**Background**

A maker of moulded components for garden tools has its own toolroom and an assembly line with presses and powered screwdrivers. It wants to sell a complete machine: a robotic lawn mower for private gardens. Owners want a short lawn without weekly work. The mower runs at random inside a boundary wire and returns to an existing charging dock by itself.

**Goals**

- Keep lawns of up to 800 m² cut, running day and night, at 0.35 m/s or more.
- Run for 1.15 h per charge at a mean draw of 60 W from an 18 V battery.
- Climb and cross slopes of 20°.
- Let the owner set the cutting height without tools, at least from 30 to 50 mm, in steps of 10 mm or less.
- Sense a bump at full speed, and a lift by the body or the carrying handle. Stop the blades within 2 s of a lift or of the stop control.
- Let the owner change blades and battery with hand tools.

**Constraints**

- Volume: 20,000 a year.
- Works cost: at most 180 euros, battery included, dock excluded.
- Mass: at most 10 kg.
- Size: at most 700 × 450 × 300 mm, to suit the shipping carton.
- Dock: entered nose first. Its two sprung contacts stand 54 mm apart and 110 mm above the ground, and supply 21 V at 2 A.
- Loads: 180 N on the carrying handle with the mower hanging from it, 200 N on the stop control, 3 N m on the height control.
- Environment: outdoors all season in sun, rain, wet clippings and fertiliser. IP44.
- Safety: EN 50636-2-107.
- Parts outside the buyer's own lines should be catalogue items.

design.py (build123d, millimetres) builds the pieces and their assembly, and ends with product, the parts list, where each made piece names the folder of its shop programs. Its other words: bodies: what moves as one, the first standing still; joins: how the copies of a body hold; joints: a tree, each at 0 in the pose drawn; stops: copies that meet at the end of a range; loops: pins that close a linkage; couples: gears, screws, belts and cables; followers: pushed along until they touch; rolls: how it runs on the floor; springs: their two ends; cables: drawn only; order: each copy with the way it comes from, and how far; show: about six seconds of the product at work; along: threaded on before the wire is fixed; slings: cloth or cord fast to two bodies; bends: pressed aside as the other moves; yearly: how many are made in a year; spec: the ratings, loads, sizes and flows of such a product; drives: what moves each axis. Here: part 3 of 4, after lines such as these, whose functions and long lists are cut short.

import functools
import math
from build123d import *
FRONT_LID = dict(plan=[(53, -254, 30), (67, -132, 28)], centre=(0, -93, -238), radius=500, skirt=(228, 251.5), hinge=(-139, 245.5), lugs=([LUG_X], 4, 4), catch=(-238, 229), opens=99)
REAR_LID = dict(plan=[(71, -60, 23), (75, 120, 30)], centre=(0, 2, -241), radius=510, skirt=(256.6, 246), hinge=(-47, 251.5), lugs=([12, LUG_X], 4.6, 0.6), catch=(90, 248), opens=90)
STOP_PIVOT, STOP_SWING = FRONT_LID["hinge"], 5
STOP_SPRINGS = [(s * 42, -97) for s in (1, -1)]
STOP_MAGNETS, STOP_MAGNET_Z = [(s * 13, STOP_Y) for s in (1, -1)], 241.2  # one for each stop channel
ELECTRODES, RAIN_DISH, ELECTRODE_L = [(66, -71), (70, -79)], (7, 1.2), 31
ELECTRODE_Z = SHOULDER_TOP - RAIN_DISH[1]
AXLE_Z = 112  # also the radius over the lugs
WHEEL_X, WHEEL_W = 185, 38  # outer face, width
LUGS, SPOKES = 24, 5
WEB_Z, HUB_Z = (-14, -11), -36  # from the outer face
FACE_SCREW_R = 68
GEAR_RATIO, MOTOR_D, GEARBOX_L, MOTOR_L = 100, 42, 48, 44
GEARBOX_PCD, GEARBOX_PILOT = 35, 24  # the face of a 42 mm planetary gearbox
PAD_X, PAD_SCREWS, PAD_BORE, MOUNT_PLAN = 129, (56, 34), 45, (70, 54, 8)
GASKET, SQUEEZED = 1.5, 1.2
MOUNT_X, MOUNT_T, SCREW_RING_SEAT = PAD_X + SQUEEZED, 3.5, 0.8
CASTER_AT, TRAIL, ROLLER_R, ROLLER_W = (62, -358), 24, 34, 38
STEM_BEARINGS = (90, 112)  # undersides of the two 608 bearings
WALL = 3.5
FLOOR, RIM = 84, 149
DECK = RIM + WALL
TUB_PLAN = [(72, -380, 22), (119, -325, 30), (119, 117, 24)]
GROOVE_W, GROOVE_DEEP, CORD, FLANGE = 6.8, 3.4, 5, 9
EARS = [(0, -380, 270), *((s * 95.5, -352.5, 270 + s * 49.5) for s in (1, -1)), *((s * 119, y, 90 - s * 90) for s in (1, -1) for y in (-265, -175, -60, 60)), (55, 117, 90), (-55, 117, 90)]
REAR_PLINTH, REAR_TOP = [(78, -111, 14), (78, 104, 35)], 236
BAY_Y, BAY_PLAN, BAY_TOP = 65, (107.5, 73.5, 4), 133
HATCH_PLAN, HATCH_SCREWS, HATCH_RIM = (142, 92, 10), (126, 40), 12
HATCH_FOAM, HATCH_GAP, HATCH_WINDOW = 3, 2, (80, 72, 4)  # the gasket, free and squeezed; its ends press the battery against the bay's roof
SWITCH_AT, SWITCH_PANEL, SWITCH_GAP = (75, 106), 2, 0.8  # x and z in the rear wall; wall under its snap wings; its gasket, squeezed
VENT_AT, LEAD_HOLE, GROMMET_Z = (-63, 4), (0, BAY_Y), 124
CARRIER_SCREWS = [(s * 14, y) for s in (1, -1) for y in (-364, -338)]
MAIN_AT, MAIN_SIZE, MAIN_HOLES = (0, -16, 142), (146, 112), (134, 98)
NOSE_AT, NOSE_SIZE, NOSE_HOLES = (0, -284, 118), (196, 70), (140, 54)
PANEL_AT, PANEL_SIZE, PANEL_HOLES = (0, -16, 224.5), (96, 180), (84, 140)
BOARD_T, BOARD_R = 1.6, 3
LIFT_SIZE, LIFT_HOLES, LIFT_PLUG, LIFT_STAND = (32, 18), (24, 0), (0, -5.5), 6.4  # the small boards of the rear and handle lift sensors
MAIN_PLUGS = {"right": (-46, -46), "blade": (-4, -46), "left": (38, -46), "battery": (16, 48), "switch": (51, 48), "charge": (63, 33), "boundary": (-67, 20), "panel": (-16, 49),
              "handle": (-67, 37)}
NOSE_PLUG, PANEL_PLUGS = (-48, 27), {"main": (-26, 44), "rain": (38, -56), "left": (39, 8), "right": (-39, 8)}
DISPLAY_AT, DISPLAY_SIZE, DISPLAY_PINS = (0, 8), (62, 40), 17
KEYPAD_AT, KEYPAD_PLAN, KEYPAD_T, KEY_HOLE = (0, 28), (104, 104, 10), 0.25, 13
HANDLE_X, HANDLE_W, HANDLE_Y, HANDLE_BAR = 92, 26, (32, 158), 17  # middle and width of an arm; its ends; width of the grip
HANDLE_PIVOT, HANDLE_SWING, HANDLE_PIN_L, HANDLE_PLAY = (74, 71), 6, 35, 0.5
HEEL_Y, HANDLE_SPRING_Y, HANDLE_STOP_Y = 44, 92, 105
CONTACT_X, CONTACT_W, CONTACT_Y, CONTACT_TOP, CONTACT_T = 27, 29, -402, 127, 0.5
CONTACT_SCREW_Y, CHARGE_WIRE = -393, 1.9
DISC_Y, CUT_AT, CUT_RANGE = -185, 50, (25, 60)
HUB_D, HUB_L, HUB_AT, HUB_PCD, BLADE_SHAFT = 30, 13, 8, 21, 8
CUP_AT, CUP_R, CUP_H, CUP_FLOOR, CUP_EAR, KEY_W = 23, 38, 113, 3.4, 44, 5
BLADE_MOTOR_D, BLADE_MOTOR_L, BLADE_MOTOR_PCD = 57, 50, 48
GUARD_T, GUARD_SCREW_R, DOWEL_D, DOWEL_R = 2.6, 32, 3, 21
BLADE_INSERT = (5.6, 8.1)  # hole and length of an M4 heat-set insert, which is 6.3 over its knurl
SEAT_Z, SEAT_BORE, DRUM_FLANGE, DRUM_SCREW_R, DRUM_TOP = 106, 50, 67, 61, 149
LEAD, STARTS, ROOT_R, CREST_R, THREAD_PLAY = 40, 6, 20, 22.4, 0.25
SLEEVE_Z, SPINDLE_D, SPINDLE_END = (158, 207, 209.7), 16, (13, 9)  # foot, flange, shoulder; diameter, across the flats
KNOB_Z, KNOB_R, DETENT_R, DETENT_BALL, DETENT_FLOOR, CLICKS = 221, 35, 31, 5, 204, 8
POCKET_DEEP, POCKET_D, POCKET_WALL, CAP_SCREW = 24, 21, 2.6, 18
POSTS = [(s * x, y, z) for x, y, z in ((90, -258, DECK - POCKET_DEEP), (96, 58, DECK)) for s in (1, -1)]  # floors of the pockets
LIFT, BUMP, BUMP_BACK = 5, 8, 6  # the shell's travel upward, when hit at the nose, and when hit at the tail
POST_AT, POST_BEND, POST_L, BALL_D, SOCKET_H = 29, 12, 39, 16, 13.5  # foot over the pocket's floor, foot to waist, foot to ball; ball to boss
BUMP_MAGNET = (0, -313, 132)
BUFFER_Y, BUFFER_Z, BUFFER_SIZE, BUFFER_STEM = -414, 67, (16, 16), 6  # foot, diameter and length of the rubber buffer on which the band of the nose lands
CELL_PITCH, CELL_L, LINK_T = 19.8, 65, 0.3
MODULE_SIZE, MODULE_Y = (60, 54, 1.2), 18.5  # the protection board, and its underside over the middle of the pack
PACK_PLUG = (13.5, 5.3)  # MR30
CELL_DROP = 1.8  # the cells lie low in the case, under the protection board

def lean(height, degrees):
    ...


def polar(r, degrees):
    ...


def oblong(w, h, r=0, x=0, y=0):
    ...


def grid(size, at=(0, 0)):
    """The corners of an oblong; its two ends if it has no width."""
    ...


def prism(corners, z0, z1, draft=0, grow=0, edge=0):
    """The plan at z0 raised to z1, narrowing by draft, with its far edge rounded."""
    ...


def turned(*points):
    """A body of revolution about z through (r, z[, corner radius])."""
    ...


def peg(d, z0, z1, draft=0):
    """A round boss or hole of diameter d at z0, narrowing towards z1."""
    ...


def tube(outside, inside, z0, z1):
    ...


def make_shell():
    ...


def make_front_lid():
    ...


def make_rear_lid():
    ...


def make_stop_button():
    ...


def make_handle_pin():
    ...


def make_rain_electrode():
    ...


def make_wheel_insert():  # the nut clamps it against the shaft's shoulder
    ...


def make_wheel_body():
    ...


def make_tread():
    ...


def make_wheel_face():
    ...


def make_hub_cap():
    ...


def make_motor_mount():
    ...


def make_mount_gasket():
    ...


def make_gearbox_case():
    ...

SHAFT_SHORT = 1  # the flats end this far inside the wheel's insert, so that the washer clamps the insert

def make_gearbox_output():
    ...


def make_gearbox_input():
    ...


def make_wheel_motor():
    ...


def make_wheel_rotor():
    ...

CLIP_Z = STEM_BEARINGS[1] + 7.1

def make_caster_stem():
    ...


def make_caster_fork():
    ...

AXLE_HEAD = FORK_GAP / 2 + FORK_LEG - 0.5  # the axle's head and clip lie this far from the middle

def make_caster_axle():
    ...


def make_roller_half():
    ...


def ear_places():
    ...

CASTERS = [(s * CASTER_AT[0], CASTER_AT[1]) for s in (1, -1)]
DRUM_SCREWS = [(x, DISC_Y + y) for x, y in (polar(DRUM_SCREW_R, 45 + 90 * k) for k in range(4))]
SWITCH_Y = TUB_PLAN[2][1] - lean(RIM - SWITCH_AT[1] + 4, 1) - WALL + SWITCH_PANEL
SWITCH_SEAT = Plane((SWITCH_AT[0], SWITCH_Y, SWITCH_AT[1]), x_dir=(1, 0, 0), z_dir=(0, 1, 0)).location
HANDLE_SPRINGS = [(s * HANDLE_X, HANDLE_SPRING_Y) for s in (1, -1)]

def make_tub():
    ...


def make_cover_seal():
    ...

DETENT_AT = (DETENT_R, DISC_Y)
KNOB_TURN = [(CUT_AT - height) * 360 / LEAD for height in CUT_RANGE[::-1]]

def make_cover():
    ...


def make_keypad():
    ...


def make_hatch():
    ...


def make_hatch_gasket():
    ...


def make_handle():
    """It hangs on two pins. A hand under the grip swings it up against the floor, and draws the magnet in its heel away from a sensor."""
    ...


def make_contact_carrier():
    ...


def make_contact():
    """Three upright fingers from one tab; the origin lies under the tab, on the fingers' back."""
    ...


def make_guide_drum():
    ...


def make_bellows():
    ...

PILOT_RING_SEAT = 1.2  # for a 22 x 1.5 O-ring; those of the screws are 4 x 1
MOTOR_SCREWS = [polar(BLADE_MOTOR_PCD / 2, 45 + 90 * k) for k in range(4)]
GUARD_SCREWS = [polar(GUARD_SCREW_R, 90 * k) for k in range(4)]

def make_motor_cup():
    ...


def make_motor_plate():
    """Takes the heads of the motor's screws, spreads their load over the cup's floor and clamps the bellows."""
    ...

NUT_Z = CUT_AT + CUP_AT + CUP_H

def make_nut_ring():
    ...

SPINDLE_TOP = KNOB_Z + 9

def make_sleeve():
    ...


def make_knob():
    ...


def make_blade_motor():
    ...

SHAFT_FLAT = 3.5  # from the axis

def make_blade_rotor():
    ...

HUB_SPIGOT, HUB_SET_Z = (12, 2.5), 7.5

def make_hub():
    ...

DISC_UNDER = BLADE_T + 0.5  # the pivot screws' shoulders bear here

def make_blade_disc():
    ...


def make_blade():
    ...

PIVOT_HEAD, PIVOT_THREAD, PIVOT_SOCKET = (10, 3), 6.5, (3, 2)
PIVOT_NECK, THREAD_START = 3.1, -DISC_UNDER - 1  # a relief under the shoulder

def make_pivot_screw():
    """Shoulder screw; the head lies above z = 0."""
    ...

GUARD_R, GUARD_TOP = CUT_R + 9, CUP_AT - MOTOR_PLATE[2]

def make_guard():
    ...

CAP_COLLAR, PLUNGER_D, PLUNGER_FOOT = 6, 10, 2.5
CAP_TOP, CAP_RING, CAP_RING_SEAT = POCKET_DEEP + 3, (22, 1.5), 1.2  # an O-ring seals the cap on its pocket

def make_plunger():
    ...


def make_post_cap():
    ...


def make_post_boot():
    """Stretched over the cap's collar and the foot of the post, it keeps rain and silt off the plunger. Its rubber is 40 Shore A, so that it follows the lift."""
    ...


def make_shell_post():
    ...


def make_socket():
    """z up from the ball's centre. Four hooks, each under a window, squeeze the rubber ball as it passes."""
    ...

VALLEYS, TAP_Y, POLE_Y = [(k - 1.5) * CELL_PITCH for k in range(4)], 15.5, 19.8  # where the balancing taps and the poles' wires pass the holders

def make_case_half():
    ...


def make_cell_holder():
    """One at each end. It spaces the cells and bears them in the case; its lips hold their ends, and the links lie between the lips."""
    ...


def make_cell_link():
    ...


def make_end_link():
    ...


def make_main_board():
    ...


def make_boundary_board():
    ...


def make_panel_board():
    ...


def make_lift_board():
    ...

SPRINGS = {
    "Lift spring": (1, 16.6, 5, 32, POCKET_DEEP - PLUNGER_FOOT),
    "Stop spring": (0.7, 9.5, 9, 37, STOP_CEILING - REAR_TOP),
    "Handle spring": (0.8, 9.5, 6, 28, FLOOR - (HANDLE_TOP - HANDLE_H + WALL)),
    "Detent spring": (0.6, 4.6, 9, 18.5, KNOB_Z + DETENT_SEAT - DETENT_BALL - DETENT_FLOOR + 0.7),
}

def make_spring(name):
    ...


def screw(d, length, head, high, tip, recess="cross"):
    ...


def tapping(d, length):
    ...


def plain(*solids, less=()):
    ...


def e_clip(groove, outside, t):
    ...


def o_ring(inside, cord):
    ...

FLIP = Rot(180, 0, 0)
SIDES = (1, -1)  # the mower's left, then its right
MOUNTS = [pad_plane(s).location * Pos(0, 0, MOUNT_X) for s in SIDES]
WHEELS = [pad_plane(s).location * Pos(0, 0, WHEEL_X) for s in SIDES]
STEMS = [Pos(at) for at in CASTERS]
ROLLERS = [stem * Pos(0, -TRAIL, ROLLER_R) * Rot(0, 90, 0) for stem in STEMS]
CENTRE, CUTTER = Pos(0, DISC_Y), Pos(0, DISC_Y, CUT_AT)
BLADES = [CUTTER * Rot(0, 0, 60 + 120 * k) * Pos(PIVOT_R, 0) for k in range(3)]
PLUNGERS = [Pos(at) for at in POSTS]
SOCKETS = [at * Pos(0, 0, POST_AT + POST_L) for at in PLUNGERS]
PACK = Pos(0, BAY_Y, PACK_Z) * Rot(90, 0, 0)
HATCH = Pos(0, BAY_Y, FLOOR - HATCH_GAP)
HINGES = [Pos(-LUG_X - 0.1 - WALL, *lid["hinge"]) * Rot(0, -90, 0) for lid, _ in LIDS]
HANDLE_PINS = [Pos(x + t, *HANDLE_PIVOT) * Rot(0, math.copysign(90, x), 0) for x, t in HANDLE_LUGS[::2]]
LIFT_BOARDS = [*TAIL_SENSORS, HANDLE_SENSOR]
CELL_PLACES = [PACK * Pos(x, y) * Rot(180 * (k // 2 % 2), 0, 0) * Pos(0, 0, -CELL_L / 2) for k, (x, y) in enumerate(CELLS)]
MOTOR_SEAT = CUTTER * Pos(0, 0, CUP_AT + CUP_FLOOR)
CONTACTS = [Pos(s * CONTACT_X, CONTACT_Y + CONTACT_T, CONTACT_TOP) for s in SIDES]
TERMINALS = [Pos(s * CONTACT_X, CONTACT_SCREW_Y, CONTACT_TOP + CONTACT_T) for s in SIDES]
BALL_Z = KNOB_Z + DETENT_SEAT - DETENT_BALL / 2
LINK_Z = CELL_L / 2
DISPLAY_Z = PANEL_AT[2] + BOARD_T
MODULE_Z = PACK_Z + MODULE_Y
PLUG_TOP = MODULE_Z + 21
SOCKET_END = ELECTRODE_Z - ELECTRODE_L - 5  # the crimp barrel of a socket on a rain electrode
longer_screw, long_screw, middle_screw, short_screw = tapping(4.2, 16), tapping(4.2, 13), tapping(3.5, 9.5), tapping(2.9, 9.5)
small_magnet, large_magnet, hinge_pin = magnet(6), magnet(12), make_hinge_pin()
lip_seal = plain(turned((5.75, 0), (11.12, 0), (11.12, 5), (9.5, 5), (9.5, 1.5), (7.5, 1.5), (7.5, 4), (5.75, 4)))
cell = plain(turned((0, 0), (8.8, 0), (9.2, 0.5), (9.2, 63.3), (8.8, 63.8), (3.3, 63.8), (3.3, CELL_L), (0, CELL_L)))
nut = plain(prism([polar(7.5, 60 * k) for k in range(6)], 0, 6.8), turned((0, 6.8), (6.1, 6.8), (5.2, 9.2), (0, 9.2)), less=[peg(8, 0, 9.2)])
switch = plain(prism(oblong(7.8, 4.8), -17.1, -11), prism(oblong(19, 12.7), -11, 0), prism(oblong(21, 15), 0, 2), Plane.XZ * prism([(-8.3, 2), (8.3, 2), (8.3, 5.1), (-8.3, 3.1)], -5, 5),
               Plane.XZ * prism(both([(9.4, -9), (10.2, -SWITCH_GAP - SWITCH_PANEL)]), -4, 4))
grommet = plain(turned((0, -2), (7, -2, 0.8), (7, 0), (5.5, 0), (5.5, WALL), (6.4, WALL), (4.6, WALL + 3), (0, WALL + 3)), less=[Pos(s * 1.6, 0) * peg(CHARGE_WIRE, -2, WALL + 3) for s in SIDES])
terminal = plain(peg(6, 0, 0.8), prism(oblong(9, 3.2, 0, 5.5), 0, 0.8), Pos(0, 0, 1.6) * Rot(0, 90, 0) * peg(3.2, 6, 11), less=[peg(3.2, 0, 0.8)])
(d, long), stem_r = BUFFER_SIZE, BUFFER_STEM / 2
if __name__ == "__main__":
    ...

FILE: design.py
    buffer = plain(turned((0, long), (d / 2 - 1, long, 2), (d / 2, 0), (stem_r, 0), (stem_r, -WALL), (stem_r + 0.8, -WALL), (stem_r - 1, -WALL - 4), (0, -WALL - 4)))
    pin_socket = plain(peg(4.2, 4, 13), peg(2.4, 0, 4), less=[peg(2.9, 4.5, 13), prism(oblong(5, 0.6), 5, 13)])
    cell_ring, cap_ring, post_boot, cell_holder, lift_board = plain(tube(17.6, 10, 0, 0.3)), o_ring(*CAP_RING), make_post_boot(), make_cell_holder(), make_lift_board()
    wheel_insert, handle_pin, handle_spring, guard_screw = make_wheel_insert(), make_handle_pin(), make_spring("Handle spring"), tapping(2.9, 13)
    wheel_body, tread, wheel_face, hub_cap = make_wheel_body(), make_tread(), make_wheel_face(), make_hub_cap()
    motor_mount, mount_gasket, gearbox_case, gearbox_output, gearbox_input = make_motor_mount(), make_mount_gasket(), make_gearbox_case(), make_gearbox_output(), make_gearbox_input()
    wheel_motor, wheel_rotor, gearbox_screw, screw_ring = make_wheel_motor(), make_wheel_rotor(), screw(3, 10, 5.5, 3, 0.36, "hex"), o_ring(3.5, 1)
    wheel_inner, wheel_outer, caster_inner, caster_outer = (plain(tube(*sizes)) for sizes in ((15.8, 12, 0, 6), (24, 15.9, 0, 6), (12.5, 8, 0, 7), (22, 12.6, 0, 7)))
    washer, insert, pan_screw = plain(tube(16, 8.4, 0, 1.6)), plain(tube(BLADE_INSERT[0], 4, -BLADE_INSERT[1], 0)), screw(4, 12, 8, 3.1, 0.48)
    stem, fork, axle, roller_half, stem_clip, axle_clip = make_caster_stem(), make_caster_fork(), make_caster_axle(), make_roller_half(), e_clip(6, 12, 0.7), e_clip(5, 11, 0.7)
    blade, pivot_screw, contact, electrode = make_blade(), make_pivot_screw(), make_contact(), make_rain_electrode()
    plunger, post_cap, shell_post, socket = make_plunger(), make_post_cap(), make_shell_post(), make_socket()
    lift_spring, stop_spring = make_spring("Lift spring"), make_spring("Stop spring")
    case_half, cell_link, end_link = make_case_half(), make_cell_link(), make_end_link()
    assembly = Compound(children=[
        Location() * make_tub(),  # Tub-1
        Location() * make_cover(),  # Cover-1
        Pos(0, 0, RIM - GROOVE_DEEP / 2) * make_cover_seal(),  # Cover seal-1
        *[at * Pos(0, 0, DECK) * long_screw for at in ear_places()],  # Cover screw
        Location() * make_shell(),  # Shell-1
        Pos(BUMP_MAGNET) * large_magnet,  # Bump magnet-1
        Location() * make_front_lid(),  # Front lid-1
        Location() * make_rear_lid(),  # Rear lid-1
        Location() * make_stop_button(),  # Stop button-1
        *[at * hinge_pin for at in HINGES],  # Hinge pin
        *[Pos(0, *lid["catch"]) * small_magnet for lid in (FRONT_LID, REAR_LID)],  # Lid magnet
        *[Pos(0, *lid["catch"]) * FLIP * small_magnet for lid in (FRONT_LID, REAR_LID)],  # Catch magnet
        *[Pos(*at, STOP_MAGNET_Z) * large_magnet for at in STOP_MAGNETS],  # Stop magnet
        *[Pos(*at, REAR_TOP) * stop_spring for at in STOP_SPRINGS],  # Stop spring
        *[Pos(*at, ELECTRODE_Z) * electrode for at in ELECTRODES],  # Rain electrode
        *[Pos(*at, SOCKET_END) * pin_socket for at in ELECTRODES],  # Electrode socket
        Pos(*KEYPAD_AT, REAR_TOP) * make_keypad(),  # Keypad-1
        Pos(*VENT_AT, REAR_TOP - WALL - 0.3) * plain(peg(12, 0, 0.3)),  # Breather-1
        *[at * wheel_insert for at in WHEELS],  # Wheel insert
        *[at * wheel_body for at in WHEELS],  # Wheel body
        *[at * tread for at in WHEELS],  # Tread
        *[at * wheel_face for at in WHEELS],  # Wheel face
        *[at * hub_cap for at in WHEELS],  # Hub cap
        *[at * Pos(*polar(FACE_SCREW_R, (k + 0.5) * 360 / SPOKES), WEB_Z[0]) * FLIP * short_screw for at in WHEELS for k in range(SPOKES)],  # Face screw
        *[at * Pos(0, 0, WEB_Z[1]) * washer for at in WHEELS],  # Wheel washer
        *[at * Pos(0, 0, WEB_Z[1] + 1.6) * nut for at in WHEELS],  # Wheel nut
        *[at * motor_mount for at in MOUNTS],  # Motor mount
        *[at * Pos(0, 0, -SQUEEZED / 2 - GASKET / 2) * mount_gasket for at in MOUNTS],  # Mount gasket
        *[at * Pos(x, y, MOUNT_T) * longer_screw for at in MOUNTS for x, y in grid(PAD_SCREWS)],  # Mount screw
        *[at * Pos(*polar(GEARBOX_PCD / 2, 45 + 90 * k), MOUNT_T) * gearbox_screw for at in MOUNTS for k in range(4)],  # Gearbox screw
        *[at * Pos(*polar(GEARBOX_PCD / 2, 45 + 90 * k), SCREW_RING_SEAT / 2) * screw_ring for at in MOUNTS for k in range(4)],  # Screw O-ring
        *[at * gearbox_case for at in MOUNTS],  # Gearbox case
        *[at * gearbox_output for at in MOUNTS],  # Gearbox output
        *[at * gearbox_input for at in MOUNTS],  # Gearbox input
        *[at * Pos(0, 0, -GEARBOX_L) * wheel_motor for at in MOUNTS],  # Wheel motor
        *[at * Pos(0, 0, -GEARBOX_L) * wheel_rotor for at in MOUNTS],  # Wheel rotor
        *[at * Pos(0, 0, 2) * wheel_inner for at in MOUNTS],  # Wheel bearing inner
        *[at * Pos(0, 0, 2) * wheel_outer for at in MOUNTS],  # Wheel bearing outer
        *[at * Pos(0, 0, 11) * lip_seal for at in MOUNTS],  # Wheel seal
        *[at * stem for at in STEMS],  # Caster stem
        *[at * fork for at in STEMS],  # Caster fork
        *[at * Pos(0, 0, z) * caster_inner for at in STEMS for z in STEM_BEARINGS],  # Caster bearing inner
        *[at * Pos(0, 0, z) * caster_outer for at in STEMS for z in STEM_BEARINGS],  # Caster bearing outer
        *[at * Pos(0, 0, FLOOR) * lip_seal for at in STEMS],  # Caster seal
        *[at * Pos(0, 0, CLIP_Z + 0.05) * stem_clip for at in STEMS],  # Stem clip
        *[at * turn * roller_half for at in ROLLERS for turn in (Location(), Rot(0, 180, 0))],  # Roller half
        *[at * Pos(0, 0, AXLE_HEAD) * axle for at in ROLLERS],  # Caster axle
        *[at * Pos(0, 0, -AXLE_HEAD - 0.75) * axle_clip for at in ROLLERS],  # Axle clip
        Location() * make_contact_carrier(),  # Contact carrier-1
        Pos(0, BUFFER_Y, BUFFER_Z) * Rot(90, 0, 0) * buffer,  # Nose buffer-1
        *[Pos(*at, FLOOR - WALL) * FLIP * long_screw for at in CARRIER_SCREWS],  # Carrier screw
        *[at * contact for at in CONTACTS],  # Charging contact
        *[at * Rot(0, 0, 90 + 90 * s) * terminal for at, s in zip(TERMINALS, SIDES)],  # Ring terminal
        *[at * Pos(0, 0, 0.8) * plain(tube(7, 3.2, 0, 0.5)) for at in TERMINALS],  # Contact washer
        *[at * Pos(0, 0, 1.3) * short_screw for at in TERMINALS],  # Contact screw
        Pos(0, TUB_PLAN[0][1] + lean(RIM - GROMMET_Z, 1), GROMMET_Z) * Rot(-90, 0, 0) * grommet,  # Grommet-1
        CENTRE * make_guide_drum(),  # Guide drum-1
        *[Pos(*at, SEAT_Z + 3.6) * long_screw for at in DRUM_SCREWS],  # Drum screw
        CENTRE * make_bellows(),  # Bellows-1
        CUTTER * Pos(0, 0, CUP_AT) * make_motor_cup(),  # Motor cup-1
        CENTRE * Pos(0, 0, NUT_Z) * make_nut_ring(),  # Nut ring-1
        *[CENTRE * Pos(s * CUP_EAR, 0, NUT_Z + WALL) * long_screw for s in SIDES],  # Nut ring screw
        CENTRE * make_sleeve(),  # Height sleeve-1
        CENTRE * Pos(0, 0, SLEEVE_Z[2] + 1.7) * o_ring(SPINDLE_D, 2),  # Spindle O-ring-1
        CENTRE * make_knob(),  # Height knob-1
        CENTRE * Pos(0, 0, SPINDLE_TOP + 2.5) * middle_screw,  # Knob screw-1
        Pos(*DETENT_AT, BALL_Z) * plain(Solid.make_sphere(DETENT_BALL / 2)),  # Detent ball-1
        Pos(*DETENT_AT, DETENT_FLOOR) * make_spring("Detent spring"),  # Detent spring-1
        MOTOR_SEAT * Pos(0, 0, -PILOT_RING_SEAT / 2) * o_ring(22, 1.5),  # Pilot O-ring-1
        *[MOTOR_SEAT * Pos(*at, -SCREW_RING_SEAT / 2) * o_ring(4, 1) for at in MOTOR_SCREWS],  # Motor O-ring
        MOTOR_SEAT * FLIP * make_blade_motor(),  # Blade motor-1
        MOTOR_SEAT * Rot(0, 180, 0) * make_blade_rotor(),  # Blade rotor-1
        CUTTER * Pos(0, 0, GUARD_TOP) * make_motor_plate(),  # Motor plate-1
        *[CUTTER * Pos(*at, GUARD_TOP) * FLIP * pan_screw for at in MOTOR_SCREWS],  # Motor screw
        CUTTER * make_guard(),  # Blade guard-1
        *[CUTTER * Pos(*at, GUARD_TOP - GUARD_T) * FLIP * guard_screw for at in GUARD_SCREWS],  # Guard screw
        CUTTER * Pos(0, 0, HUB_AT) * make_hub(),  # Hub-1
        CUTTER * Pos(-SHAFT_FLAT - 10, 0, HUB_AT + HUB_SET_Z) * Rot(0, -90, 0) * plain(turned((0, -10), (1.55, -10), (2, -9.5), (2, 0), (0, 0)), less=[prism([polar(1.15, 60 * k) for k in range(6)], -3.9, 0)]),  # Set screw-1
        CUTTER * make_blade_disc(),  # Blade disc-1
        *[CUTTER * Pos(*polar(HUB_PCD / 2, 120 * k), HUB_AT - WALL) * FLIP * pan_screw for k in range(3)],  # Disc screw
        *[at * Pos(0, 0, DISC_UNDER) * FLIP * insert for at in BLADES],  # Disc insert
        *[at * blade for at in BLADES],  # Blade
        *[at * FLIP * pivot_screw for at in BLADES],  # Pivot screw
        *[at * plunger for at in PLUNGERS],  # Plunger
        *[at * small_magnet for at in PLUNGERS],  # Lift magnet
        *[at * Pos(0, 0, PLUNGER_FOOT) * lift_spring for at in PLUNGERS],  # Lift spring
        *[at * post_cap for at in PLUNGERS],  # Post cap
        *[at * Pos(0, 0, POCKET_DEEP + CAP_RING_SEAT / 2) * cap_ring for at in PLUNGERS],  # Cap O-ring
        *[at * post_boot for at in PLUNGERS],  # Post boot
        *[at * Pos(0, s * CAP_SCREW, CAP_TOP) * short_screw for at in PLUNGERS for s in SIDES],  # Cap screw
        *[at * shell_post for at in PLUNGERS],  # Shell post
        *[at * socket for at in SOCKETS],  # Socket
        *[at * Pos(0, 0, SOCKET_H - 2.2) * FLIP * middle_screw for at in SOCKETS],  # Socket screw
        *[PACK * turn * case_half for turn in (Location(), Rot(0, 180, 0))],  # Battery case
        *[PACK * turn * cell_holder for turn in (Location(), Rot(0, 180, 0))],  # Cell holder
        *[at * cell for at in CELL_PLACES],  # Cell
        *[at * Pos(0, 0, CELL_L - 1.2) * cell_ring for at in CELL_PLACES],  # Cell ring
        *[PACK * Pos(x, -CELL_DROP) * Rot(180 * (k % 2), 0, 0) * Pos(0, 0, LINK_Z) * cell_link for k, x in enumerate(VALLEYS)],  # Cell link
        *[PACK * Pos(s * 2 * CELL_PITCH, -CELL_DROP) * Rot(0, 90 - 90 * s, 0) * Pos(0, 0, LINK_Z) * end_link for s in SIDES],  # End link
        Pos(0, BAY_Y, MODULE_Z) * plain(prism(oblong(*MODULE_SIZE[:2], 1), 0, MODULE_SIZE[2]), prism(oblong(30, 14), MODULE_SIZE[2], 3)),  # Protection board-1
        Pos(*LEAD_HOLE, MODULE_Z) * plain(prism(oblong(*PACK_PLUG, 1.5), 3, 11)),  # Battery socket-1
        Pos(*LEAD_HOLE, MODULE_Z) * plain(prism(oblong(*PACK_PLUG, 1.5), 11, PLUG_TOP - MODULE_Z)),  # Battery plug-1
        HATCH * make_hatch(),  # Hatch-1
        HATCH * Pos(0, 0, HATCH_GAP / 2 - HATCH_FOAM / 2) * make_hatch_gasket(),  # Hatch gasket-1
        *[HATCH * Pos(x, y, -WALL) * FLIP * longer_screw for x, y in grid(HATCH_SCREWS)],  # Hatch screw
        Location() * make_handle(),  # Handle-1
        *[at * handle_pin for at in HANDLE_PINS],  # Handle pin
        *[Pos(*at, FLOOR - SPRINGS["Handle spring"][4]) * handle_spring for at in HANDLE_SPRINGS],  # Handle spring
        Pos(-HANDLE_X, HEEL_Y, FLOOR) * FLIP * small_magnet,  # Handle magnet-1
        SWITCH_SEAT * Pos(0, 0, SWITCH_GAP) * switch,  # Main switch-1
        SWITCH_SEAT * Pos(0, 0, SWITCH_GAP / 2) * plain(prism(oblong(21, 15), -0.5, 0.5), less=[prism(oblong(19, 12.7), -0.5, 0.5)]),  # Switch gasket-1
        Pos(MAIN_AT) * make_main_board(),  # Main board-1
        Pos(NOSE_AT) * make_boundary_board(),  # Boundary board-1
        Pos(PANEL_AT) * make_panel_board(),  # Panel board-1
        *[at * lift_board for at in LIFT_BOARDS],  # Lift board
        *[at * Pos(hole) * FLIP * short_screw for at in LIFT_BOARDS for hole in grid(LIFT_HOLES)],  # Lift board screw
        Pos(*DISPLAY_AT, DISPLAY_Z) * plain(prism(oblong(10, 2.5, 0, 0, -DISPLAY_PINS), 0, 2.5), prism(oblong(*DISPLAY_SIZE, 1), 2.5, 3.7), prism(oblong(DISPLAY_SIZE[0] - 2, DISPLAY_SIZE[1] - 7), 3.7, 6)),  # Display-1
        Pos(DISPLAY_AT[0], DISPLAY_AT[1] + 11, DISPLAY_Z) * plain(prism(oblong(40, 8), 0, 2.5)),  # Display pad-1
        *[Pos(x, y, at[2] + BOARD_T) * short_screw for at, holes in ((MAIN_AT, MAIN_HOLES), (NOSE_AT, NOSE_HOLES)) for x, y in grid(holes, at)],  # Board screw
        *[Pos(x, y, PANEL_AT[2]) * FLIP * short_screw for x, y in grid(PANEL_HOLES, PANEL_AT)],  # Panel screw
    ])


# ---------------------------------------------------------------- product
def copies(name, *numbers):
    return [f"{name}-{n}" for n in numbers]


def upto(name, last, first=1):
    return copies(name, *range(first, last + 1))


def made(name, material, finish, **more):
    return {name: {"folder": name.lower().replace(" ", "_"), "material": material, "finish": finish, **more}}


def bought(what, *names, **more):
    return {name: {"bought": what, **more} for name in names}


def put(names, way, travel):
    return {"put": names, "from": list(way), "travel": travel}


def tapped(d, pitch, places, z0, z1):
    return [{"male": False, "d": d, "pitch": pitch, "from": [x, y, z0], "to": [x, y, z1]} for x, y in places]


UP, DOWN, X, Y = [0, 0, 1], [0, 0, -1], [1, 0, 0], [0, 1, 0]
HANDS = [("left", 1, 1), ("right", 2, -1)]  # name, number of its copies, side
DARK, BLACK, SILVER, RUBBER = "#363638 plastic", "#202022 plastic", "#d9dadc plastic", "#2c2c2e rubber"
STAINLESS = dict(material="stainless steel 304", finish="stainless steel")
SPONGE = "#38383a rubber"
GEARMOTOR = f"brushless motor 42 mm, 20 V 24 W 4200 rpm, with Hall encoder and three-stage planetary gearbox {GEAR_RATIO}:1"
BLADE_MOTOR = "brushless motor 57 mm, 20 V 45 W 3100 rpm, with Hall sensors, sealed bearings and a locating hole"

# The gearbox, motor, disc, set and pivot screws carry a locking patch, which their names leave out
# The keypad's keys are embossed in the film, which is drawn flat
pieces = {
    **made("Shell", "ASA", DARK), **made("Front lid", "ASA", SILVER), **made("Rear lid", "ASA", SILVER), **made("Stop button", "ASA", "#626264 plastic"),
    **made("Tub", "PP-GF30", BLACK), **made("Cover", "ASA", BLACK), **made("Cover seal", "foam", SPONGE), **made("Keypad", "PET", "clear"),
    **made("Rain electrode", "stainless steel 304", "stainless steel"), **made("Handle", "PA6-GF30", BLACK), **made("Hatch", "PP-GF30", BLACK),
    **made("Hatch gasket", "foam", SPONGE), **made("Hinge pin", "stainless steel 304", "stainless steel"), **made("Handle pin", "stainless steel 304", "stainless steel"),
    **made("Wheel insert", "sintered stainless steel", "stainless steel"), **made("Motor plate", "aluminium 5052-H32", "aluminium"),
    **made("Wheel body", "PP-GF30", DARK), **made("Tread", "TPE", "#3c3c3e rubber"), **made("Wheel face", "ASA", SILVER), **made("Hub cap", "ASA", SILVER),
    **made("Motor mount", "PA6-GF30", BLACK), **made("Mount gasket", "rubber EPDM", RUBBER),

    **made("Caster stem", "free-cutting steel 11SMnPb30", "zinc steel"), **made("Caster fork", "PA6-GF30", BLACK),
    **made("Caster axle", "cold-heading steel C10C", "zinc steel"), **made("Roller half", "PA6", DARK),
    **made("Contact carrier", "PC-ABS V0", BLACK), **made("Charging contact", "phosphor bronze", "nickel"),
    **made("Guide drum", "PP-GF30", BLACK), **made("Bellows", "rubber EPDM", RUBBER), **made("Motor cup", "PA6-GF30", BLACK), **made("Nut ring", "PA6", BLACK),
    **made("Height sleeve", "acetal (POM)", "#e8e6df plastic"), **made("Height knob", "ASA", "#626264 plastic"), **made("Blade guard", "PP-GF30", BLACK),
    **made("Hub", "aluminium 6061-T6", "aluminium", threads=[*tapped(4, 0.7, [polar(HUB_PCD / 2, 120 * k) for k in range(3)], 0, HUB_L),
        {"male": False, "d": 4, "pitch": 0.7, "from": [-HUB_D / 2, 0, HUB_SET_Z], "to": [-BLADE_SHAFT / 2, 0, HUB_SET_Z]}]),
    **made("Blade disc", "PA6-GF30", BLACK), **made("Blade", "stainless steel 420", "stainless steel"),
    **made("Pivot screw", "stainless steel 304", "stainless steel",
           threads=[{"male": True, "d": 4, "pitch": 0.7, "from": [0, 0, THREAD_START], "to": [0, 0, -DISC_UNDER - PIVOT_THREAD]}]),
    **made("Plunger", "PBT-GF30", BLACK), **made("Post cap", "acetal (POM)", BLACK), **made("Post boot", "rubber EPDM", RUBBER),
    **made("Shell post", "rubber EPDM", RUBBER), **made("Socket", "acetal (POM)", "#e8e6df plastic"),
    **{name: made(name, "stainless steel 304", "stainless steel")[name] for name in SPRINGS},
    **made("Battery case", "ABS V0", BLACK), **made("Cell holder", "PC-ABS V0", BLACK), **made("Cell link", "steel DC01", "nickel"), **made("End link", "steel DC01", "nickel"),
    **made("Main board", "FR4", "green"), **made("Boundary board", "FR4", "green"), **made("Panel board", "FR4", "green"), **made("Lift board", "FR4", "green"),
    **bought("TAPPING 4.2x13", "Cover screw", "Carrier screw", "Drum screw", "Nut ring screw", **STAINLESS), **bought("TAPPING 2.9x13", "Guard screw", **STAINLESS),
    **bought("TAPPING 4.2x16", "Mount screw", "Hatch screw", **STAINLESS),
    **bought("TAPPING 2.9x9.5", "Face screw", "Contact screw", "Cap screw", "Board screw", "Panel screw", "Lift board screw", **STAINLESS),
    **bought("TAPPING 3.5x9.5", "Socket screw", "Knob screw", **STAINLESS),
    **bought("ISO4762 M3x10", "Gearbox screw", **STAINLESS), **bought("ISO7045 M4x12", "Motor screw", "Disc screw", **STAINLESS),
    **bought("ISO4026 M4x10", "Set screw", **STAINLESS),
    **bought("ISO7089 M8", "Wheel washer"), **bought("ISO7040 M8", "Wheel nut"),
    **bought("heat-set insert M4, 8.1 long, 6.3 over the knurl, for a 5.6 mm hole", "Disc insert", material="brass C360", finish="brass", grams=1,
             threads=tapped(4, 0.7, [(0, 0)], 0, -BLADE_INSERT[1])),
    **bought("DIN137 M3", "Contact washer", **STAINLESS),
    **bought("DIN6799 6", "Stem clip"), **bought("DIN6799 5", "Axle clip", **STAINLESS), **bought("BALL 5", "Detent ball", **STAINLESS),
    **bought("ORING 16x2", "Spindle O-ring"), **bought("ORING 3.5x1", "Screw O-ring"), **bought("ORING 4x1", "Motor O-ring"), **bought("ORING 22x1.5", "Pilot O-ring", "Cap O-ring"),
    **bought("BEARING 6901", "Wheel bearing inner", "Wheel bearing outer"),
    **bought("BEARING 608-2RS", "Caster bearing inner", "Caster bearing outer", material="bearing steel 100Cr6", finish="steel"),
    **bought("MAGNET 6x3", "Lid magnet", "Catch magnet", "Lift magnet", "Handle magnet"), **bought("MAGNET 12x3", "Bump magnet", "Stop magnet"),
    **bought("lithium-ion 18650, 3.6 V 2.5 Ah, in a sleeved, nickel-plated steel can", "Cell", material="steel DC01", finish="steel", grams=45),
    **bought("self-adhesive fish-paper insulating ring for an 18650 cell", "Cell ring", material="card", finish="green paint", grams=0.1),
    **bought("push-in rubber buffer 16 x 16, 45 Shore A, for a 6 mm hole", "Nose buffer", material="rubber EPDM", finish=RUBBER, grams=3.5),
    **bought("crimped spring socket for a 3 mm pin", "Electrode socket", material="phosphor bronze", finish="tin", grams=0.6, flexible=True),
    **bought("sealed snap-in rocker switch 21 x 15, IP65, 10 A 24 V DC", "Main switch", material="PA6", finish=BLACK, grams=6),
    **bought("panel gasket for a 21 x 15 rocker switch", "Switch gasket", material="rubber EPDM", finish=RUBBER, grams=0.1),
    **bought("keyed three-pole connector MR30, 15 A", "Battery socket", "Battery plug", material="PA6", finish="yellow plastic", grams=1.5),
    **bought("double-sided foam tape 40 x 8 x 2.5", "Display pad", material="foam", finish=SPONGE, grams=0.1),
    **bought("radial shaft seal 12 x 22 x 5", "Wheel seal", "Caster seal", material="rubber NBR", finish=RUBBER, grams=3),
    **bought(f"sealing grommet for two {CHARGE_WIRE} mm wires and a 10 mm hole", "Grommet", material="rubber EPDM", finish=RUBBER, grams=1),
    **bought("ring terminal M3, crimped", "Ring terminal", material="copper", finish="tin", grams=0.5),
    **bought("self-adhesive breather and sound port 12 mm, membrane on a polyester carrier", "Breather", material="PET", finish="white plastic", grams=0.1),
    **bought("5S lithium protection and balancing module 15 A with thermistor", "Protection board", material="FR4", finish="green plastic", grams=10),
    **bought("OLED display module 2.4 inch, I2C, 3.3 V 0.2 W", "Display", material="glass", finish="black plastic", grams=18),
    **bought(GEARMOTOR, "Gearbox case", finish="steel", grams=190, threads=tapped(3, 0.5, [polar(GEARBOX_PCD / 2, 45 + 90 * k) for k in range(4)], 0, -8)),
    **bought(GEARMOTOR, "Gearbox output", finish="steel", grams=120,
             threads=[{"male": True, "d": 8, "pitch": 1.25, "from": [0, 0, WHEEL_X + WEB_Z[1] - MOUNT_X - SHAFT_SHORT], "to": [0, 0, WHEEL_X + WEB_Z[1] - MOUNT_X + 13]}]),
    **bought(GEARMOTOR, "Gearbox input", finish="steel", grams=70),
    **bought(GEARMOTOR, "Wheel motor", finish="zinc steel", grams=220), **bought(GEARMOTOR, "Wheel rotor", finish="steel", grams=65),
    **bought(BLADE_MOTOR, "Blade motor", finish="aluminium", grams=390, threads=tapped(4, 0.7, MOTOR_SCREWS, 0, -9)),
    **bought(BLADE_MOTOR, "Blade rotor", finish="steel", grams=150),
}

bodies = {
    "chassis": ["Tub-1"],
    "cutter": ["Motor cup-1", "Nut ring-1", *upto("Nut ring screw", 2), "Blade motor-1", "Motor plate-1", *upto("Motor screw", 4), "Pilot O-ring-1", *upto("Motor O-ring", 4),
               "Blade guard-1", *upto("Guard screw", 4)],
    "disc": ["Blade rotor-1", "Hub-1", "Set screw-1", "Blade disc-1", *upto("Disc screw", 3), *upto("Disc insert", 3), *upto("Pivot screw", 3)],
    **{f"blade {n}": [f"Blade-{n}"] for n in (1, 2, 3)},
    "knob": ["Height knob-1", "Height sleeve-1", "Knob screw-1"], "detent": ["Detent ball-1"],
    "front lid": ["Front lid-1", "Lid magnet-1"], "rear lid": ["Rear lid-1", "Lid magnet-2"], "stop button": ["Stop button-1", *upto("Stop magnet", 2)],
    "handle": ["Handle-1", "Handle magnet-1"], "plungers": [*upto("Plunger", 4), *upto("Lift magnet", 4)], **{f"post {n}": [f"Shell post-{n}"] for n in (1, 2, 3, 4)},
    "shell": ["Shell-1", "Bump magnet-1", *upto("Socket", 4), *upto("Socket screw", 4)],
}
SWAY, SWAY_BACK = (round(math.degrees(math.asin(travel / (POST_L - POST_BEND))), 1) for travel in (BUMP, BUMP_BACK))  # the posts bend together, so the shell stays level
# Magnets hold the lids shut, and they stay open past their top
# Each plunger lifts by itself
# The posts bend every way and their sockets are ball joints
joints = [
    {"name": "knob", "type": "hinge", "on": "chassis", "moves": "knob", "at": [0, DISC_Y, KNOB_Z], "axis": UP, "range": KNOB_TURN, "holds_by": ["Detent ball-1", "Height knob-1"]},
    {"name": "detent", "type": "slide", "on": "chassis", "moves": "detent", "at": [*DETENT_AT, BALL_Z], "axis": UP, "range": [-1.5, 0]},
    {"name": "cutting height", "type": "slide", "on": "chassis", "moves": "cutter", "at": [0, DISC_Y, SEAT_Z], "axis": UP, "range": [height - CUT_AT for height in CUT_RANGE]},
    {"name": "blade disc", "type": "hinge", "on": "cutter", "moves": "disc", "at": [0, DISC_Y, CUT_AT + CUP_AT], "axis": UP},
    *({"name": f"blade {k + 1}", "type": "hinge", "on": "disc", "moves": f"blade {k + 1}", "at": list(at.position), "axis": UP} for k, at in enumerate(BLADES)),
    {"name": "front lid", "type": "hinge", "on": "chassis", "moves": "front lid", "at": [0, *FRONT_LID["hinge"]], "axis": [-1, 0, 0], "range": [0, FRONT_LID["opens"]],
     "holds_by": "hand"},
    {"name": "rear lid", "type": "hinge", "on": "chassis", "moves": "rear lid", "at": [0, *REAR_LID["hinge"]], "axis": X, "range": [0, REAR_LID["opens"]], "holds_by": "hand"},
    {"name": "stop button", "type": "hinge", "on": "chassis", "moves": "stop button", "at": [0, *STOP_PIVOT], "axis": [-1, 0, 0], "range": [0, STOP_SWING]},
    {"name": "handle", "type": "hinge", "on": "chassis", "moves": "handle", "at": [0, *HANDLE_PIVOT], "axis": X, "range": [0, HANDLE_SWING]},
    {"name": "shell lift", "type": "slide", "on": "chassis", "moves": "plungers", "at": list(POSTS[0]), "axis": UP, "range": [0, LIFT]},
    *({"name": f"post {n}" if n > 1 else "shell bump", "type": "hinge", "on": "plungers", "moves": f"post {n}", "at": [x, y, z + POST_AT + POST_BEND], "axis": [-1, 0, 0],
       "range": [-SWAY_BACK, SWAY], "flexes": f"Shell post-{n}"}
      for n, (x, y, z) in enumerate(POSTS, 1)),
    {"name": "shell socket", "type": "hinge", "on": "post 1", "moves": "shell", "at": list(SOCKETS[0].position), "axis": X, "range": [-SWAY_BACK, SWAY]},
]
# The plastic halves are welded ultrasonically; the links are spot welded to the cells. Epoxy both holds and seals the rain electrodes
# The disc's inserts are melted in under a hot tip
joins = [
    *([f"Hinge pin-{n}", "Cover-1", "press"] for n in (1, 2)), *([f"Handle pin-{n}", "Tub-1", "press"] for n in (1, 2)),
    *([f"{name}-{n}", "Cover-1", "glue"] for name in ("Catch magnet", "Rain electrode") for n in (1, 2)),
    *([f"Electrode socket-{n}", f"Rain electrode-{n}", "clamp"] for n in (1, 2)), *([f"Stop magnet-{n}", "Stop button-1", "glue"] for n in (1, 2)),
    ["Lid magnet-1", "Front lid-1", "glue"], ["Lid magnet-2", "Rear lid-1", "glue"], ["Handle magnet-1", "Handle-1", "glue"], ["Bump magnet-1", "Shell-1", "glue"],
    *([f"{a}-{n}", f"{b}-{n}", how] for a, b, how in (("Lift magnet", "Plunger", "glue"), ("Shell post", "Plunger", "snap"), ("Post boot", "Post cap", "press")) for n in (1, 2, 3, 4)),
    ["Keypad-1", "Cover-1", "glue"], ["Breather-1", "Cover-1", "glue"], ["Display-1", "Panel board-1", "solder"], ["Main switch-1", "Tub-1", "snap"],
    ["Grommet-1", "Tub-1", "snap"], ["Nose buffer-1", "Contact carrier-1", "snap"], *([f"Cell ring-{n}", f"Cell-{n}", "glue"] for n in range(1, 11)),
    ["Display pad-1", "Panel board-1", "glue"], ["Display pad-1", "Display-1", "glue"], ["Battery socket-1", "Protection board-1", "solder"],
    *([f"Disc insert-{n}", "Blade disc-1", "press"] for n in (1, 2, 3)), ["Battery case-1", "Battery case-2", "weld"],
    *([f"Cell link-{k}", cell, "weld"] for k in (1, 2, 3, 4) for cell in upto("Cell", 2 * k + 2, 2 * k - 1)),
    *(["End link-1", cell, "weld"] for cell in copies("Cell", 9, 10)), *(["End link-2", cell, "weld"] for cell in copies("Cell", 1, 2)),
]
couples = [{"follows": "cutting height", "drive": "knob", "ratio": -LEAD / 360, "between": ["Nut ring-1", "Height sleeve-1"], "starts": STARTS}]
drives = [{"joint": "blade disc", "by": ["Blade motor-1", "Blade rotor-1"], "rated": 0.14, "peak": 0.28, "speed": 3100 * 6}]
# Fork, wheel body and tread are injection moulded onto stem, insert and wheel body
order = [put(["Tub-1"], UP, 0)]

for hand, n, s in HANDS:
    one, out, back = lambda *names: [f"{name}-{n}" for name in names], [s, 0, 0], [-s, 0, 0]
    pair, four, five = (lambda name, count=count: upto(name, count * n, count * (n - 1) + 1) for count in (2, 4, SPOKES))
    x, y = CASTERS[n - 1]
    bodies |= {
        f"{hand} wheel": [*one("Wheel insert", "Wheel body", "Tread", "Wheel face", "Hub cap", "Wheel washer", "Wheel nut", "Gearbox output", "Wheel bearing inner"), *five("Face screw")],
        f"{hand} rotor": one("Wheel rotor", "Gearbox input"),
        f"{hand} caster": [*one("Caster stem", "Caster fork", "Stem clip", "Caster axle", "Axle clip"), *pair("Caster bearing inner")],
        f"{hand} roller": pair("Roller half"),
    }
    joints += [
        {"name": f"{hand} wheel", "type": "hinge", "on": "chassis", "moves": f"{hand} wheel", "at": [s * MOUNT_X, 0, AXLE_Z], "axis": X},
        {"name": f"{hand} rotor", "type": "hinge", "on": "chassis", "moves": f"{hand} rotor", "at": [s * (MOUNT_X - GEARBOX_L), 0, AXLE_Z], "axis": X},
        {"name": f"{hand} caster", "type": "hinge", "on": "chassis", "moves": f"{hand} caster", "at": [x, y, STEM_BEARINGS[0]], "axis": UP},
        {"name": f"{hand} roller", "type": "hinge", "on": f"{hand} caster", "moves": f"{hand} roller", "at": [x, y - TRAIL, ROLLER_R], "axis": X},
    ]
    couples += [{"follows": f"{hand} rotor", "drive": f"{hand} wheel", "ratio": GEAR_RATIO, "between": one("Gearbox input", "Gearbox output"), "unit": True}]
    drives += [{"joint": f"{hand} wheel", "by": one("Wheel motor", "Wheel rotor"), "rated": 3, "peak": 6, "speed": 252}]
    joins += [[*one(a, b), how] for a, b, how in (
        ("Wheel body", "Wheel insert", "overmould"), ("Tread", "Wheel body", "overmould"), ("Hub cap", "Wheel face", "snap"), ("Wheel bearing outer", "Motor mount", "press"),
        ("Wheel bearing inner", "Gearbox output", "press"), ("Wheel seal", "Motor mount", "press"),
        ("Caster fork", "Caster stem", "overmould"), ("Stem clip", "Caster stem", "snap"), ("Axle clip", "Caster axle", "snap"))]
    joins += [[*pair("Roller half"), "weld"], [*one("Caster seal"), "Tub-1", "press"], *([ring, "Tub-1", "press"] for ring in pair("Caster bearing outer")),
              *([ring, *one("Caster stem"), "press"] for ring in pair("Caster bearing inner"))]
    lower, upper = zip(pair("Caster bearing inner"), pair("Caster bearing outer"))
    # A tube down the open tower backs the lower bearing's inner ring while the stem goes in. The upper bearing is then pressed on by both
    # its rings, with an anvil under the stem's foot; so the roller comes last
    order += [
        put(list(lower), DOWN, 20), put(one("Caster seal"), DOWN, 15),
        {"group": f"{hand} caster", "steps": [put(one("Caster stem"), UP, 0), put(one("Caster fork"), DOWN, 20)]},
        put([f"@{hand} caster"], DOWN, 50), put(list(upper), UP, 20), put(one("Stem clip"), [-1, 0, 0], 12),
        {"group": f"{hand} roller", "steps": [put(pair("Roller half")[:1], X, 0), put(pair("Roller half")[1:], [-1, 0, 0], 15)]},
        put([f"@{hand} roller"], DOWN, 60), put(one("Caster axle"), X, 55), put(one("Axle clip"), UP, 15),
        {"group": f"{hand} drive", "steps": [put(one("Gearbox case", "Gearbox output", "Gearbox input", "Wheel motor", "Wheel rotor"), out, 0),
                                             put(one("Wheel bearing inner", "Wheel bearing outer"), out, 60),
                                             put(four("Screw O-ring"), out, 10), put(one("Motor mount"), out, 60), put(four("Gearbox screw"), out, 20),
                                             put(one("Wheel seal"), out, 50), put(one("Mount gasket"), back, 100)]},
        put([f"@{hand} drive"], out, 100), put(four("Mount screw"), out, 20),
    ]

order += [
    put(["Grommet-1"], [0, -1, 0], 10), put(["Switch gasket-1"], Y, 10), put(["Main switch-1"], Y, 25),
    {"group": "contacts", "steps": [put(["Contact carrier-1"], UP, 0), put(upto("Charging contact", 2), UP, 50), put(upto("Ring terminal", 2), UP, 10),
                                    put(upto("Contact washer", 2), UP, 10), put(upto("Contact screw", 2), UP, 15), put(["Nose buffer-1"], [0, -1, 0], 12)]},
    put(["@contacts"], [0, -1, 0], 80), put(upto("Carrier screw", 4), DOWN, 20),
    # The motor is screwed fast and its seals are closed on the bench; the guard has screws of its own
    {"group": "cutter", "steps": [put(["Motor cup-1"], UP, 0), put(["Guide drum-1"], DOWN, 90), put(["Bellows-1"], DOWN, 50), put(["Motor plate-1"], DOWN, 10),
                                  put(["Pilot O-ring-1", *upto("Motor O-ring", 4)], UP, 120), put(["Blade motor-1", "Blade rotor-1"], UP, 140),
                                  put(upto("Motor screw", 4), DOWN, 20), put(["Hub-1"], DOWN, 25), put(["Set screw-1"], [-1, 0, 0], 15),
                                  put(["Nut ring-1"], UP, 20), put(upto("Nut ring screw", 2), UP, 20)]},
    put(["@cutter"], UP, 110), put(upto("Drum screw", 4), UP, 20), put(["Blade guard-1"], DOWN, 30), put(upto("Guard screw", 4), DOWN, 20),
    {**put(["Height sleeve-1"], UP, 40), "lead": LEAD, "at": [0, DISC_Y, NUT_Z]},
    put(["Lift board-3"], UP, 70), put(copies("Lift board screw", 5, 6), UP, 15),
    put(["Main board-1", "Boundary board-1"], UP, 50), put(upto("Board screw", 8), UP, 15), put(["Cover seal-1"], UP, 15),
    {"group": "panel", "steps": [put(["Panel board-1"], UP, 0), put(["Display pad-1"], UP, 10), put(["Display-1"], UP, 10)]},
    {"group": "cover", "steps": [put(["Cover-1"], UP, 0), put(["Breather-1", "Spindle O-ring-1"], DOWN, 15), put(["@panel"], DOWN, 100), put(upto("Panel screw", 4), DOWN, 15),
                                 put(["Keypad-1", *upto("Catch magnet", 2)], UP, 30), put(upto("Rain electrode", 2), UP, 40), put(upto("Electrode socket", 2), DOWN, 15),
                                 put(upto("Lift board", 2), DOWN, 15), put(upto("Lift board screw", 4), DOWN, 15)]},
    put(["@cover"], UP, 100), put(upto("Cover screw", len(EARS)), UP, 20),
    put(["Detent spring-1"], UP, 25), put(["Detent ball-1"], UP, 10), put(["Height knob-1"], UP, 20), put(["Knob screw-1"], UP, 20),
    *({"group": f"cell {n}", "steps": [put([f"Cell-{n}"], UP, 0), put([f"Cell ring-{n}"], [0, 1 if (n - 1) // 2 % 2 else -1, 0], 5)]} for n in range(1, 11)),
    {"group": "battery", "steps": [put(["Cell holder-1"], UP, 0), put([f"@cell {n}" for n in range(1, 11)], Y, 15), put(["Protection board-1"], Y, 10), put(["Cell holder-2"], Y, 15),
                                   put([*copies("Cell link", 1, 3), "End link-1"], [0, -1, 0], 10), put([*copies("Cell link", 2, 4), "End link-2"], Y, 10),
                                   put(["Battery socket-1", "Battery plug-1"], UP, 10), put(["Battery case-1"], [0, -1, 0], 45), put(["Battery case-2"], Y, 45)]},
    put(["@battery"], DOWN, 60), put(["Hatch gasket-1"], DOWN, 10), put(["Hatch-1"], DOWN, 15), put(upto("Hatch screw", 4), DOWN, 20),
    {"group": "handle", "steps": [put(["Handle-1"], UP, 0), put(["Handle magnet-1"], UP, 10), put(upto("Handle spring", 2), UP, 25)]},
    put(["@handle"], DOWN, 25), put(["Handle pin-1"], X, 40), put(["Handle pin-2"], [-1, 0, 0], 40),
]
for hand, n, s in HANDS:
    one, out, back = lambda *names: [f"{name}-{n}" for name in names], [s, 0, 0], [-s, 0, 0]
    order += [
        {"group": f"{hand} wheel", "steps": [put(one("Wheel insert"), out, 0), put(one("Wheel body"), out, 30), {"put": one("Tread"), "in_place": "poured"},
                                             put(one("Wheel face"), out, 20), put(upto("Face screw", SPOKES * n, SPOKES * (n - 1) + 1), back, 30)]},
        put([f"@{hand} wheel"], out, 50), put(one("Wheel washer"), out, 25), put(one("Wheel nut"), out, 25), put(one("Hub cap"), out, 15),
    ]
order += [
    *({"group": f"plunger {n}", "steps": [put([f"Plunger-{n}"], UP, 0), put([f"Lift magnet-{n}"], DOWN, 10)]} for n in (1, 2, 3, 4)),
    put([f"@plunger {n}" for n in (1, 2, 3, 4)], UP, 30), put(upto("Lift spring", 4), UP, 40), put(upto("Cap O-ring", 4), UP, 20), put(upto("Post cap", 4), UP, 25),
    put(upto("Cap screw", 8), UP, 15), put(upto("Post boot", 4), UP, 15), put(upto("Shell post", 4), UP, 15),
    *({"group": name.lower(), "steps": [put([f"{name}-1"], UP, 0), put(magnets, DOWN, 10)]}
      for name, magnets in (("Stop button", upto("Stop magnet", 2)), ("Front lid", ["Lid magnet-1"]), ("Rear lid", ["Lid magnet-2"]))),
    put(upto("Stop spring", 2), UP, 30), put(["@stop button"], UP, 45), put(["@front lid", "@rear lid"], UP, 30), put(upto("Hinge pin", 2), [-1, 0, 0], 75),
    {"group": "shell", "steps": [put(["Shell-1"], UP, 0), put([*upto("Socket", 4), "Bump magnet-1"], DOWN, 20), put(upto("Socket screw", 4), DOWN, 30)]}, put(["@shell"], UP, 240),
    {"group": "disc", "steps": [put(["Blade disc-1"], UP, 0), put(upto("Disc insert", 3), DOWN, 10)]},
    put(["@disc"], DOWN, 20), put(upto("Disc screw", 3), DOWN, 20), put(upto("Blade", 3), DOWN, 10), put(upto("Pivot screw", 3), DOWN, 15),
]


def lead(d, colour, *points, riding=0):
    """A cable through points; the first of them may ride on the cutter."""
    ways = [(Vector(b) - Vector(a)).normalized() for a, b in zip(points, points[1:])]
    heading = lambda k: (ways[max(k - 1, 0)] + ways[min(k, len(ways) - 1)]).normalized()
    return {"d": d, "finish": f"{colour} plastic", "through": [["cutter" if k < riding else "chassis", list(p), [round(v, 3) for v in heading(k)]] for k, p in enumerate(points)]}


def into(name, dx=0, dy=0):
    """The last two points of a cable that comes down into a plug of the main board."""
    x, y = MAIN_PLUGS[name]
    return [(MAIN_AT[0] + x + dx, MAIN_AT[1] + y + dy, MAIN_AT[2] + BOARD_T + rise) for rise in (16, 0)]


def under_panel(name, dx=0):
    x, y = PANEL_PLUGS[name]
    return [(PANEL_AT[0] + x + dx, PANEL_AT[1] + y, PANEL_AT[2] - drop) for drop in (12, 0)]


def off_sensor(board):
    """The first two points of the cable that leaves a lift board."""
    return [tuple((board * Pos(*LIFT_PLUG, -rise)).position) for rise in (0, 12)]


MOTOR_END, MOTOR_TOP = MOUNT_X - GEARBOX_L - MOTOR_L, CUT_AT + CUP_AT + CUP_FLOOR + BLADE_MOTOR_L
HALL_PLUG = (16, -4)  # from a motor's power plug
# Rails. VM: 15 to 21 V from the 5S2P battery through its protection module, a 10 A fuse and the main switch; 5.1 A rated, and held to 10 A at the peak by the controller.
#        What the motors generate goes back to the battery through a diode across the switch, and a suppressor limits it.
#        +5V: 0.6 A by a step-down converter, for the motors' Hall sensors and the regulator. VM or the dock feeds it, so that a flat battery is charged.
#        +3V3: 0.5 A from +5V, for controller, radio, tilt sensor and the boundary, panel and lift boards.
#        Charging: 21 V 2 A from the two nose contacts, by two wires through the grommet, a 3 A fuse, a switch, a diode and a shunt onto VM.
# Blade motor (2.5 A, 5 A peak) and wheel motors (1.3 A, 2.6 A peak): a 5.5 A bridge each, a three-core lead on a 10 A plug.
# A shunt under each bridge lets the controller hold these peaks, in driving and in braking, and cut off a lasting overload.
# The wheels could turn at 42 rpm at 20 V; the controller holds them to 35 rpm, or 0.41 m/s.
# Their Hall encoders: a five-core lead each, to the controller's inputs.
# Boundary coils, front lift sensors and bump sensor: the seven-core boundary cable, to the controller's converter. Handle sensor: a three-core lead to the same.
# Display, keys, both stop channels, rain electrodes (two wires) and rear lift sensors (a three-core lead each): to the panel board, and on by the ten-core panel cable.
# Every lift and bump line has a resistor to ground, so that a broken wire reads as a fault.
# Either stop channel latches until the start key is pressed. It shorts the wheels' windings at once, and gates off the blade's bridge after 1.3 s; braking the disc takes 0.9 s.
cables = [
    # The battery's lead has 110 mm of slack, so that the pack comes out of its bay and is unplugged there
    lead(5, "red", (*LEAD_HOLE, PLUG_TOP), (*LEAD_HOLE, 162), (8, 76, 190), (32, 82, 204), (48, 62, 205), (36, 42, 197), (21, 33, 178), *into("battery")),
    *(lead(2.4, "red", *((SWITCH_AT[0] + 1.5 * dx, SWITCH_Y + SWITCH_GAP - reach, SWITCH_AT[1]) for reach in (16, 26)), (73 + dx, 79, 118), (62 + dx, 74, 146),
           (55 + dx, 58, 166), (52 + dx, 42, 172), *into("switch", dx)) for dx in (2, -2)),
    *(lead(CHARGE_WIRE, colour, *((s * x, CONTACT_SCREW_Y, CONTACT_TOP + 2.1) for x in (CONTACT_X - 11, 11)), (s * 1.6, -385, GROMMET_Z), (s * 1.6, -370, GROMMET_Z),
           (35, -335 - 2 * s, 136), (58 + 2 * s, -280, 139), (70 + 2 * s, -190, 139),
           (62 + 2 * s, -105, 141), (60 + 2 * s, -78, 168), (63 + 2 * s, 3, 174), *into("charge", 1.25 * s)) for s, colour in ((1, "black"), (-1, "red"))),
    *(lead(d, colour, (s * MOTOR_END, y, z), (s * (MOTOR_END - 6), y, z), (s * x, -22, z), (s * x, -70, z + 2), ((s * x + into(hand, *plug)[0][0]) / 2, -95, 140),
           (into(hand, *plug)[0][0], -82, 174), *into(hand, *plug))
      for hand, _, s in HANDS for d, colour, x, y, z, plug in ((4.5, "black", 17, 0, AXLE_Z + 10, (0, 0)), (3.5, "grey", 19, 0, AXLE_Z - 4, HALL_PLUG))),
    *(lead(d, colour, (x, DISC_Y + 24, MOTOR_TOP), (x, DISC_Y + 24.5, MOTOR_TOP + 12), (x, DISC_Y + 27, NUT_Z - 20), (x, DISC_Y + CUP_R - 1, NUT_Z - 5),
           (x + plug[0] / 4, -122, 198), (x + plug[0] / 2, -92, 200), (into("blade", *plug)[0][0], -70, 184),
           *into("blade", *plug), riding=4) for d, colour, x, plug in ((4.5, "black", -1.9, (0, 0)), (3.5, "grey", 2.4, HALL_PLUG))),
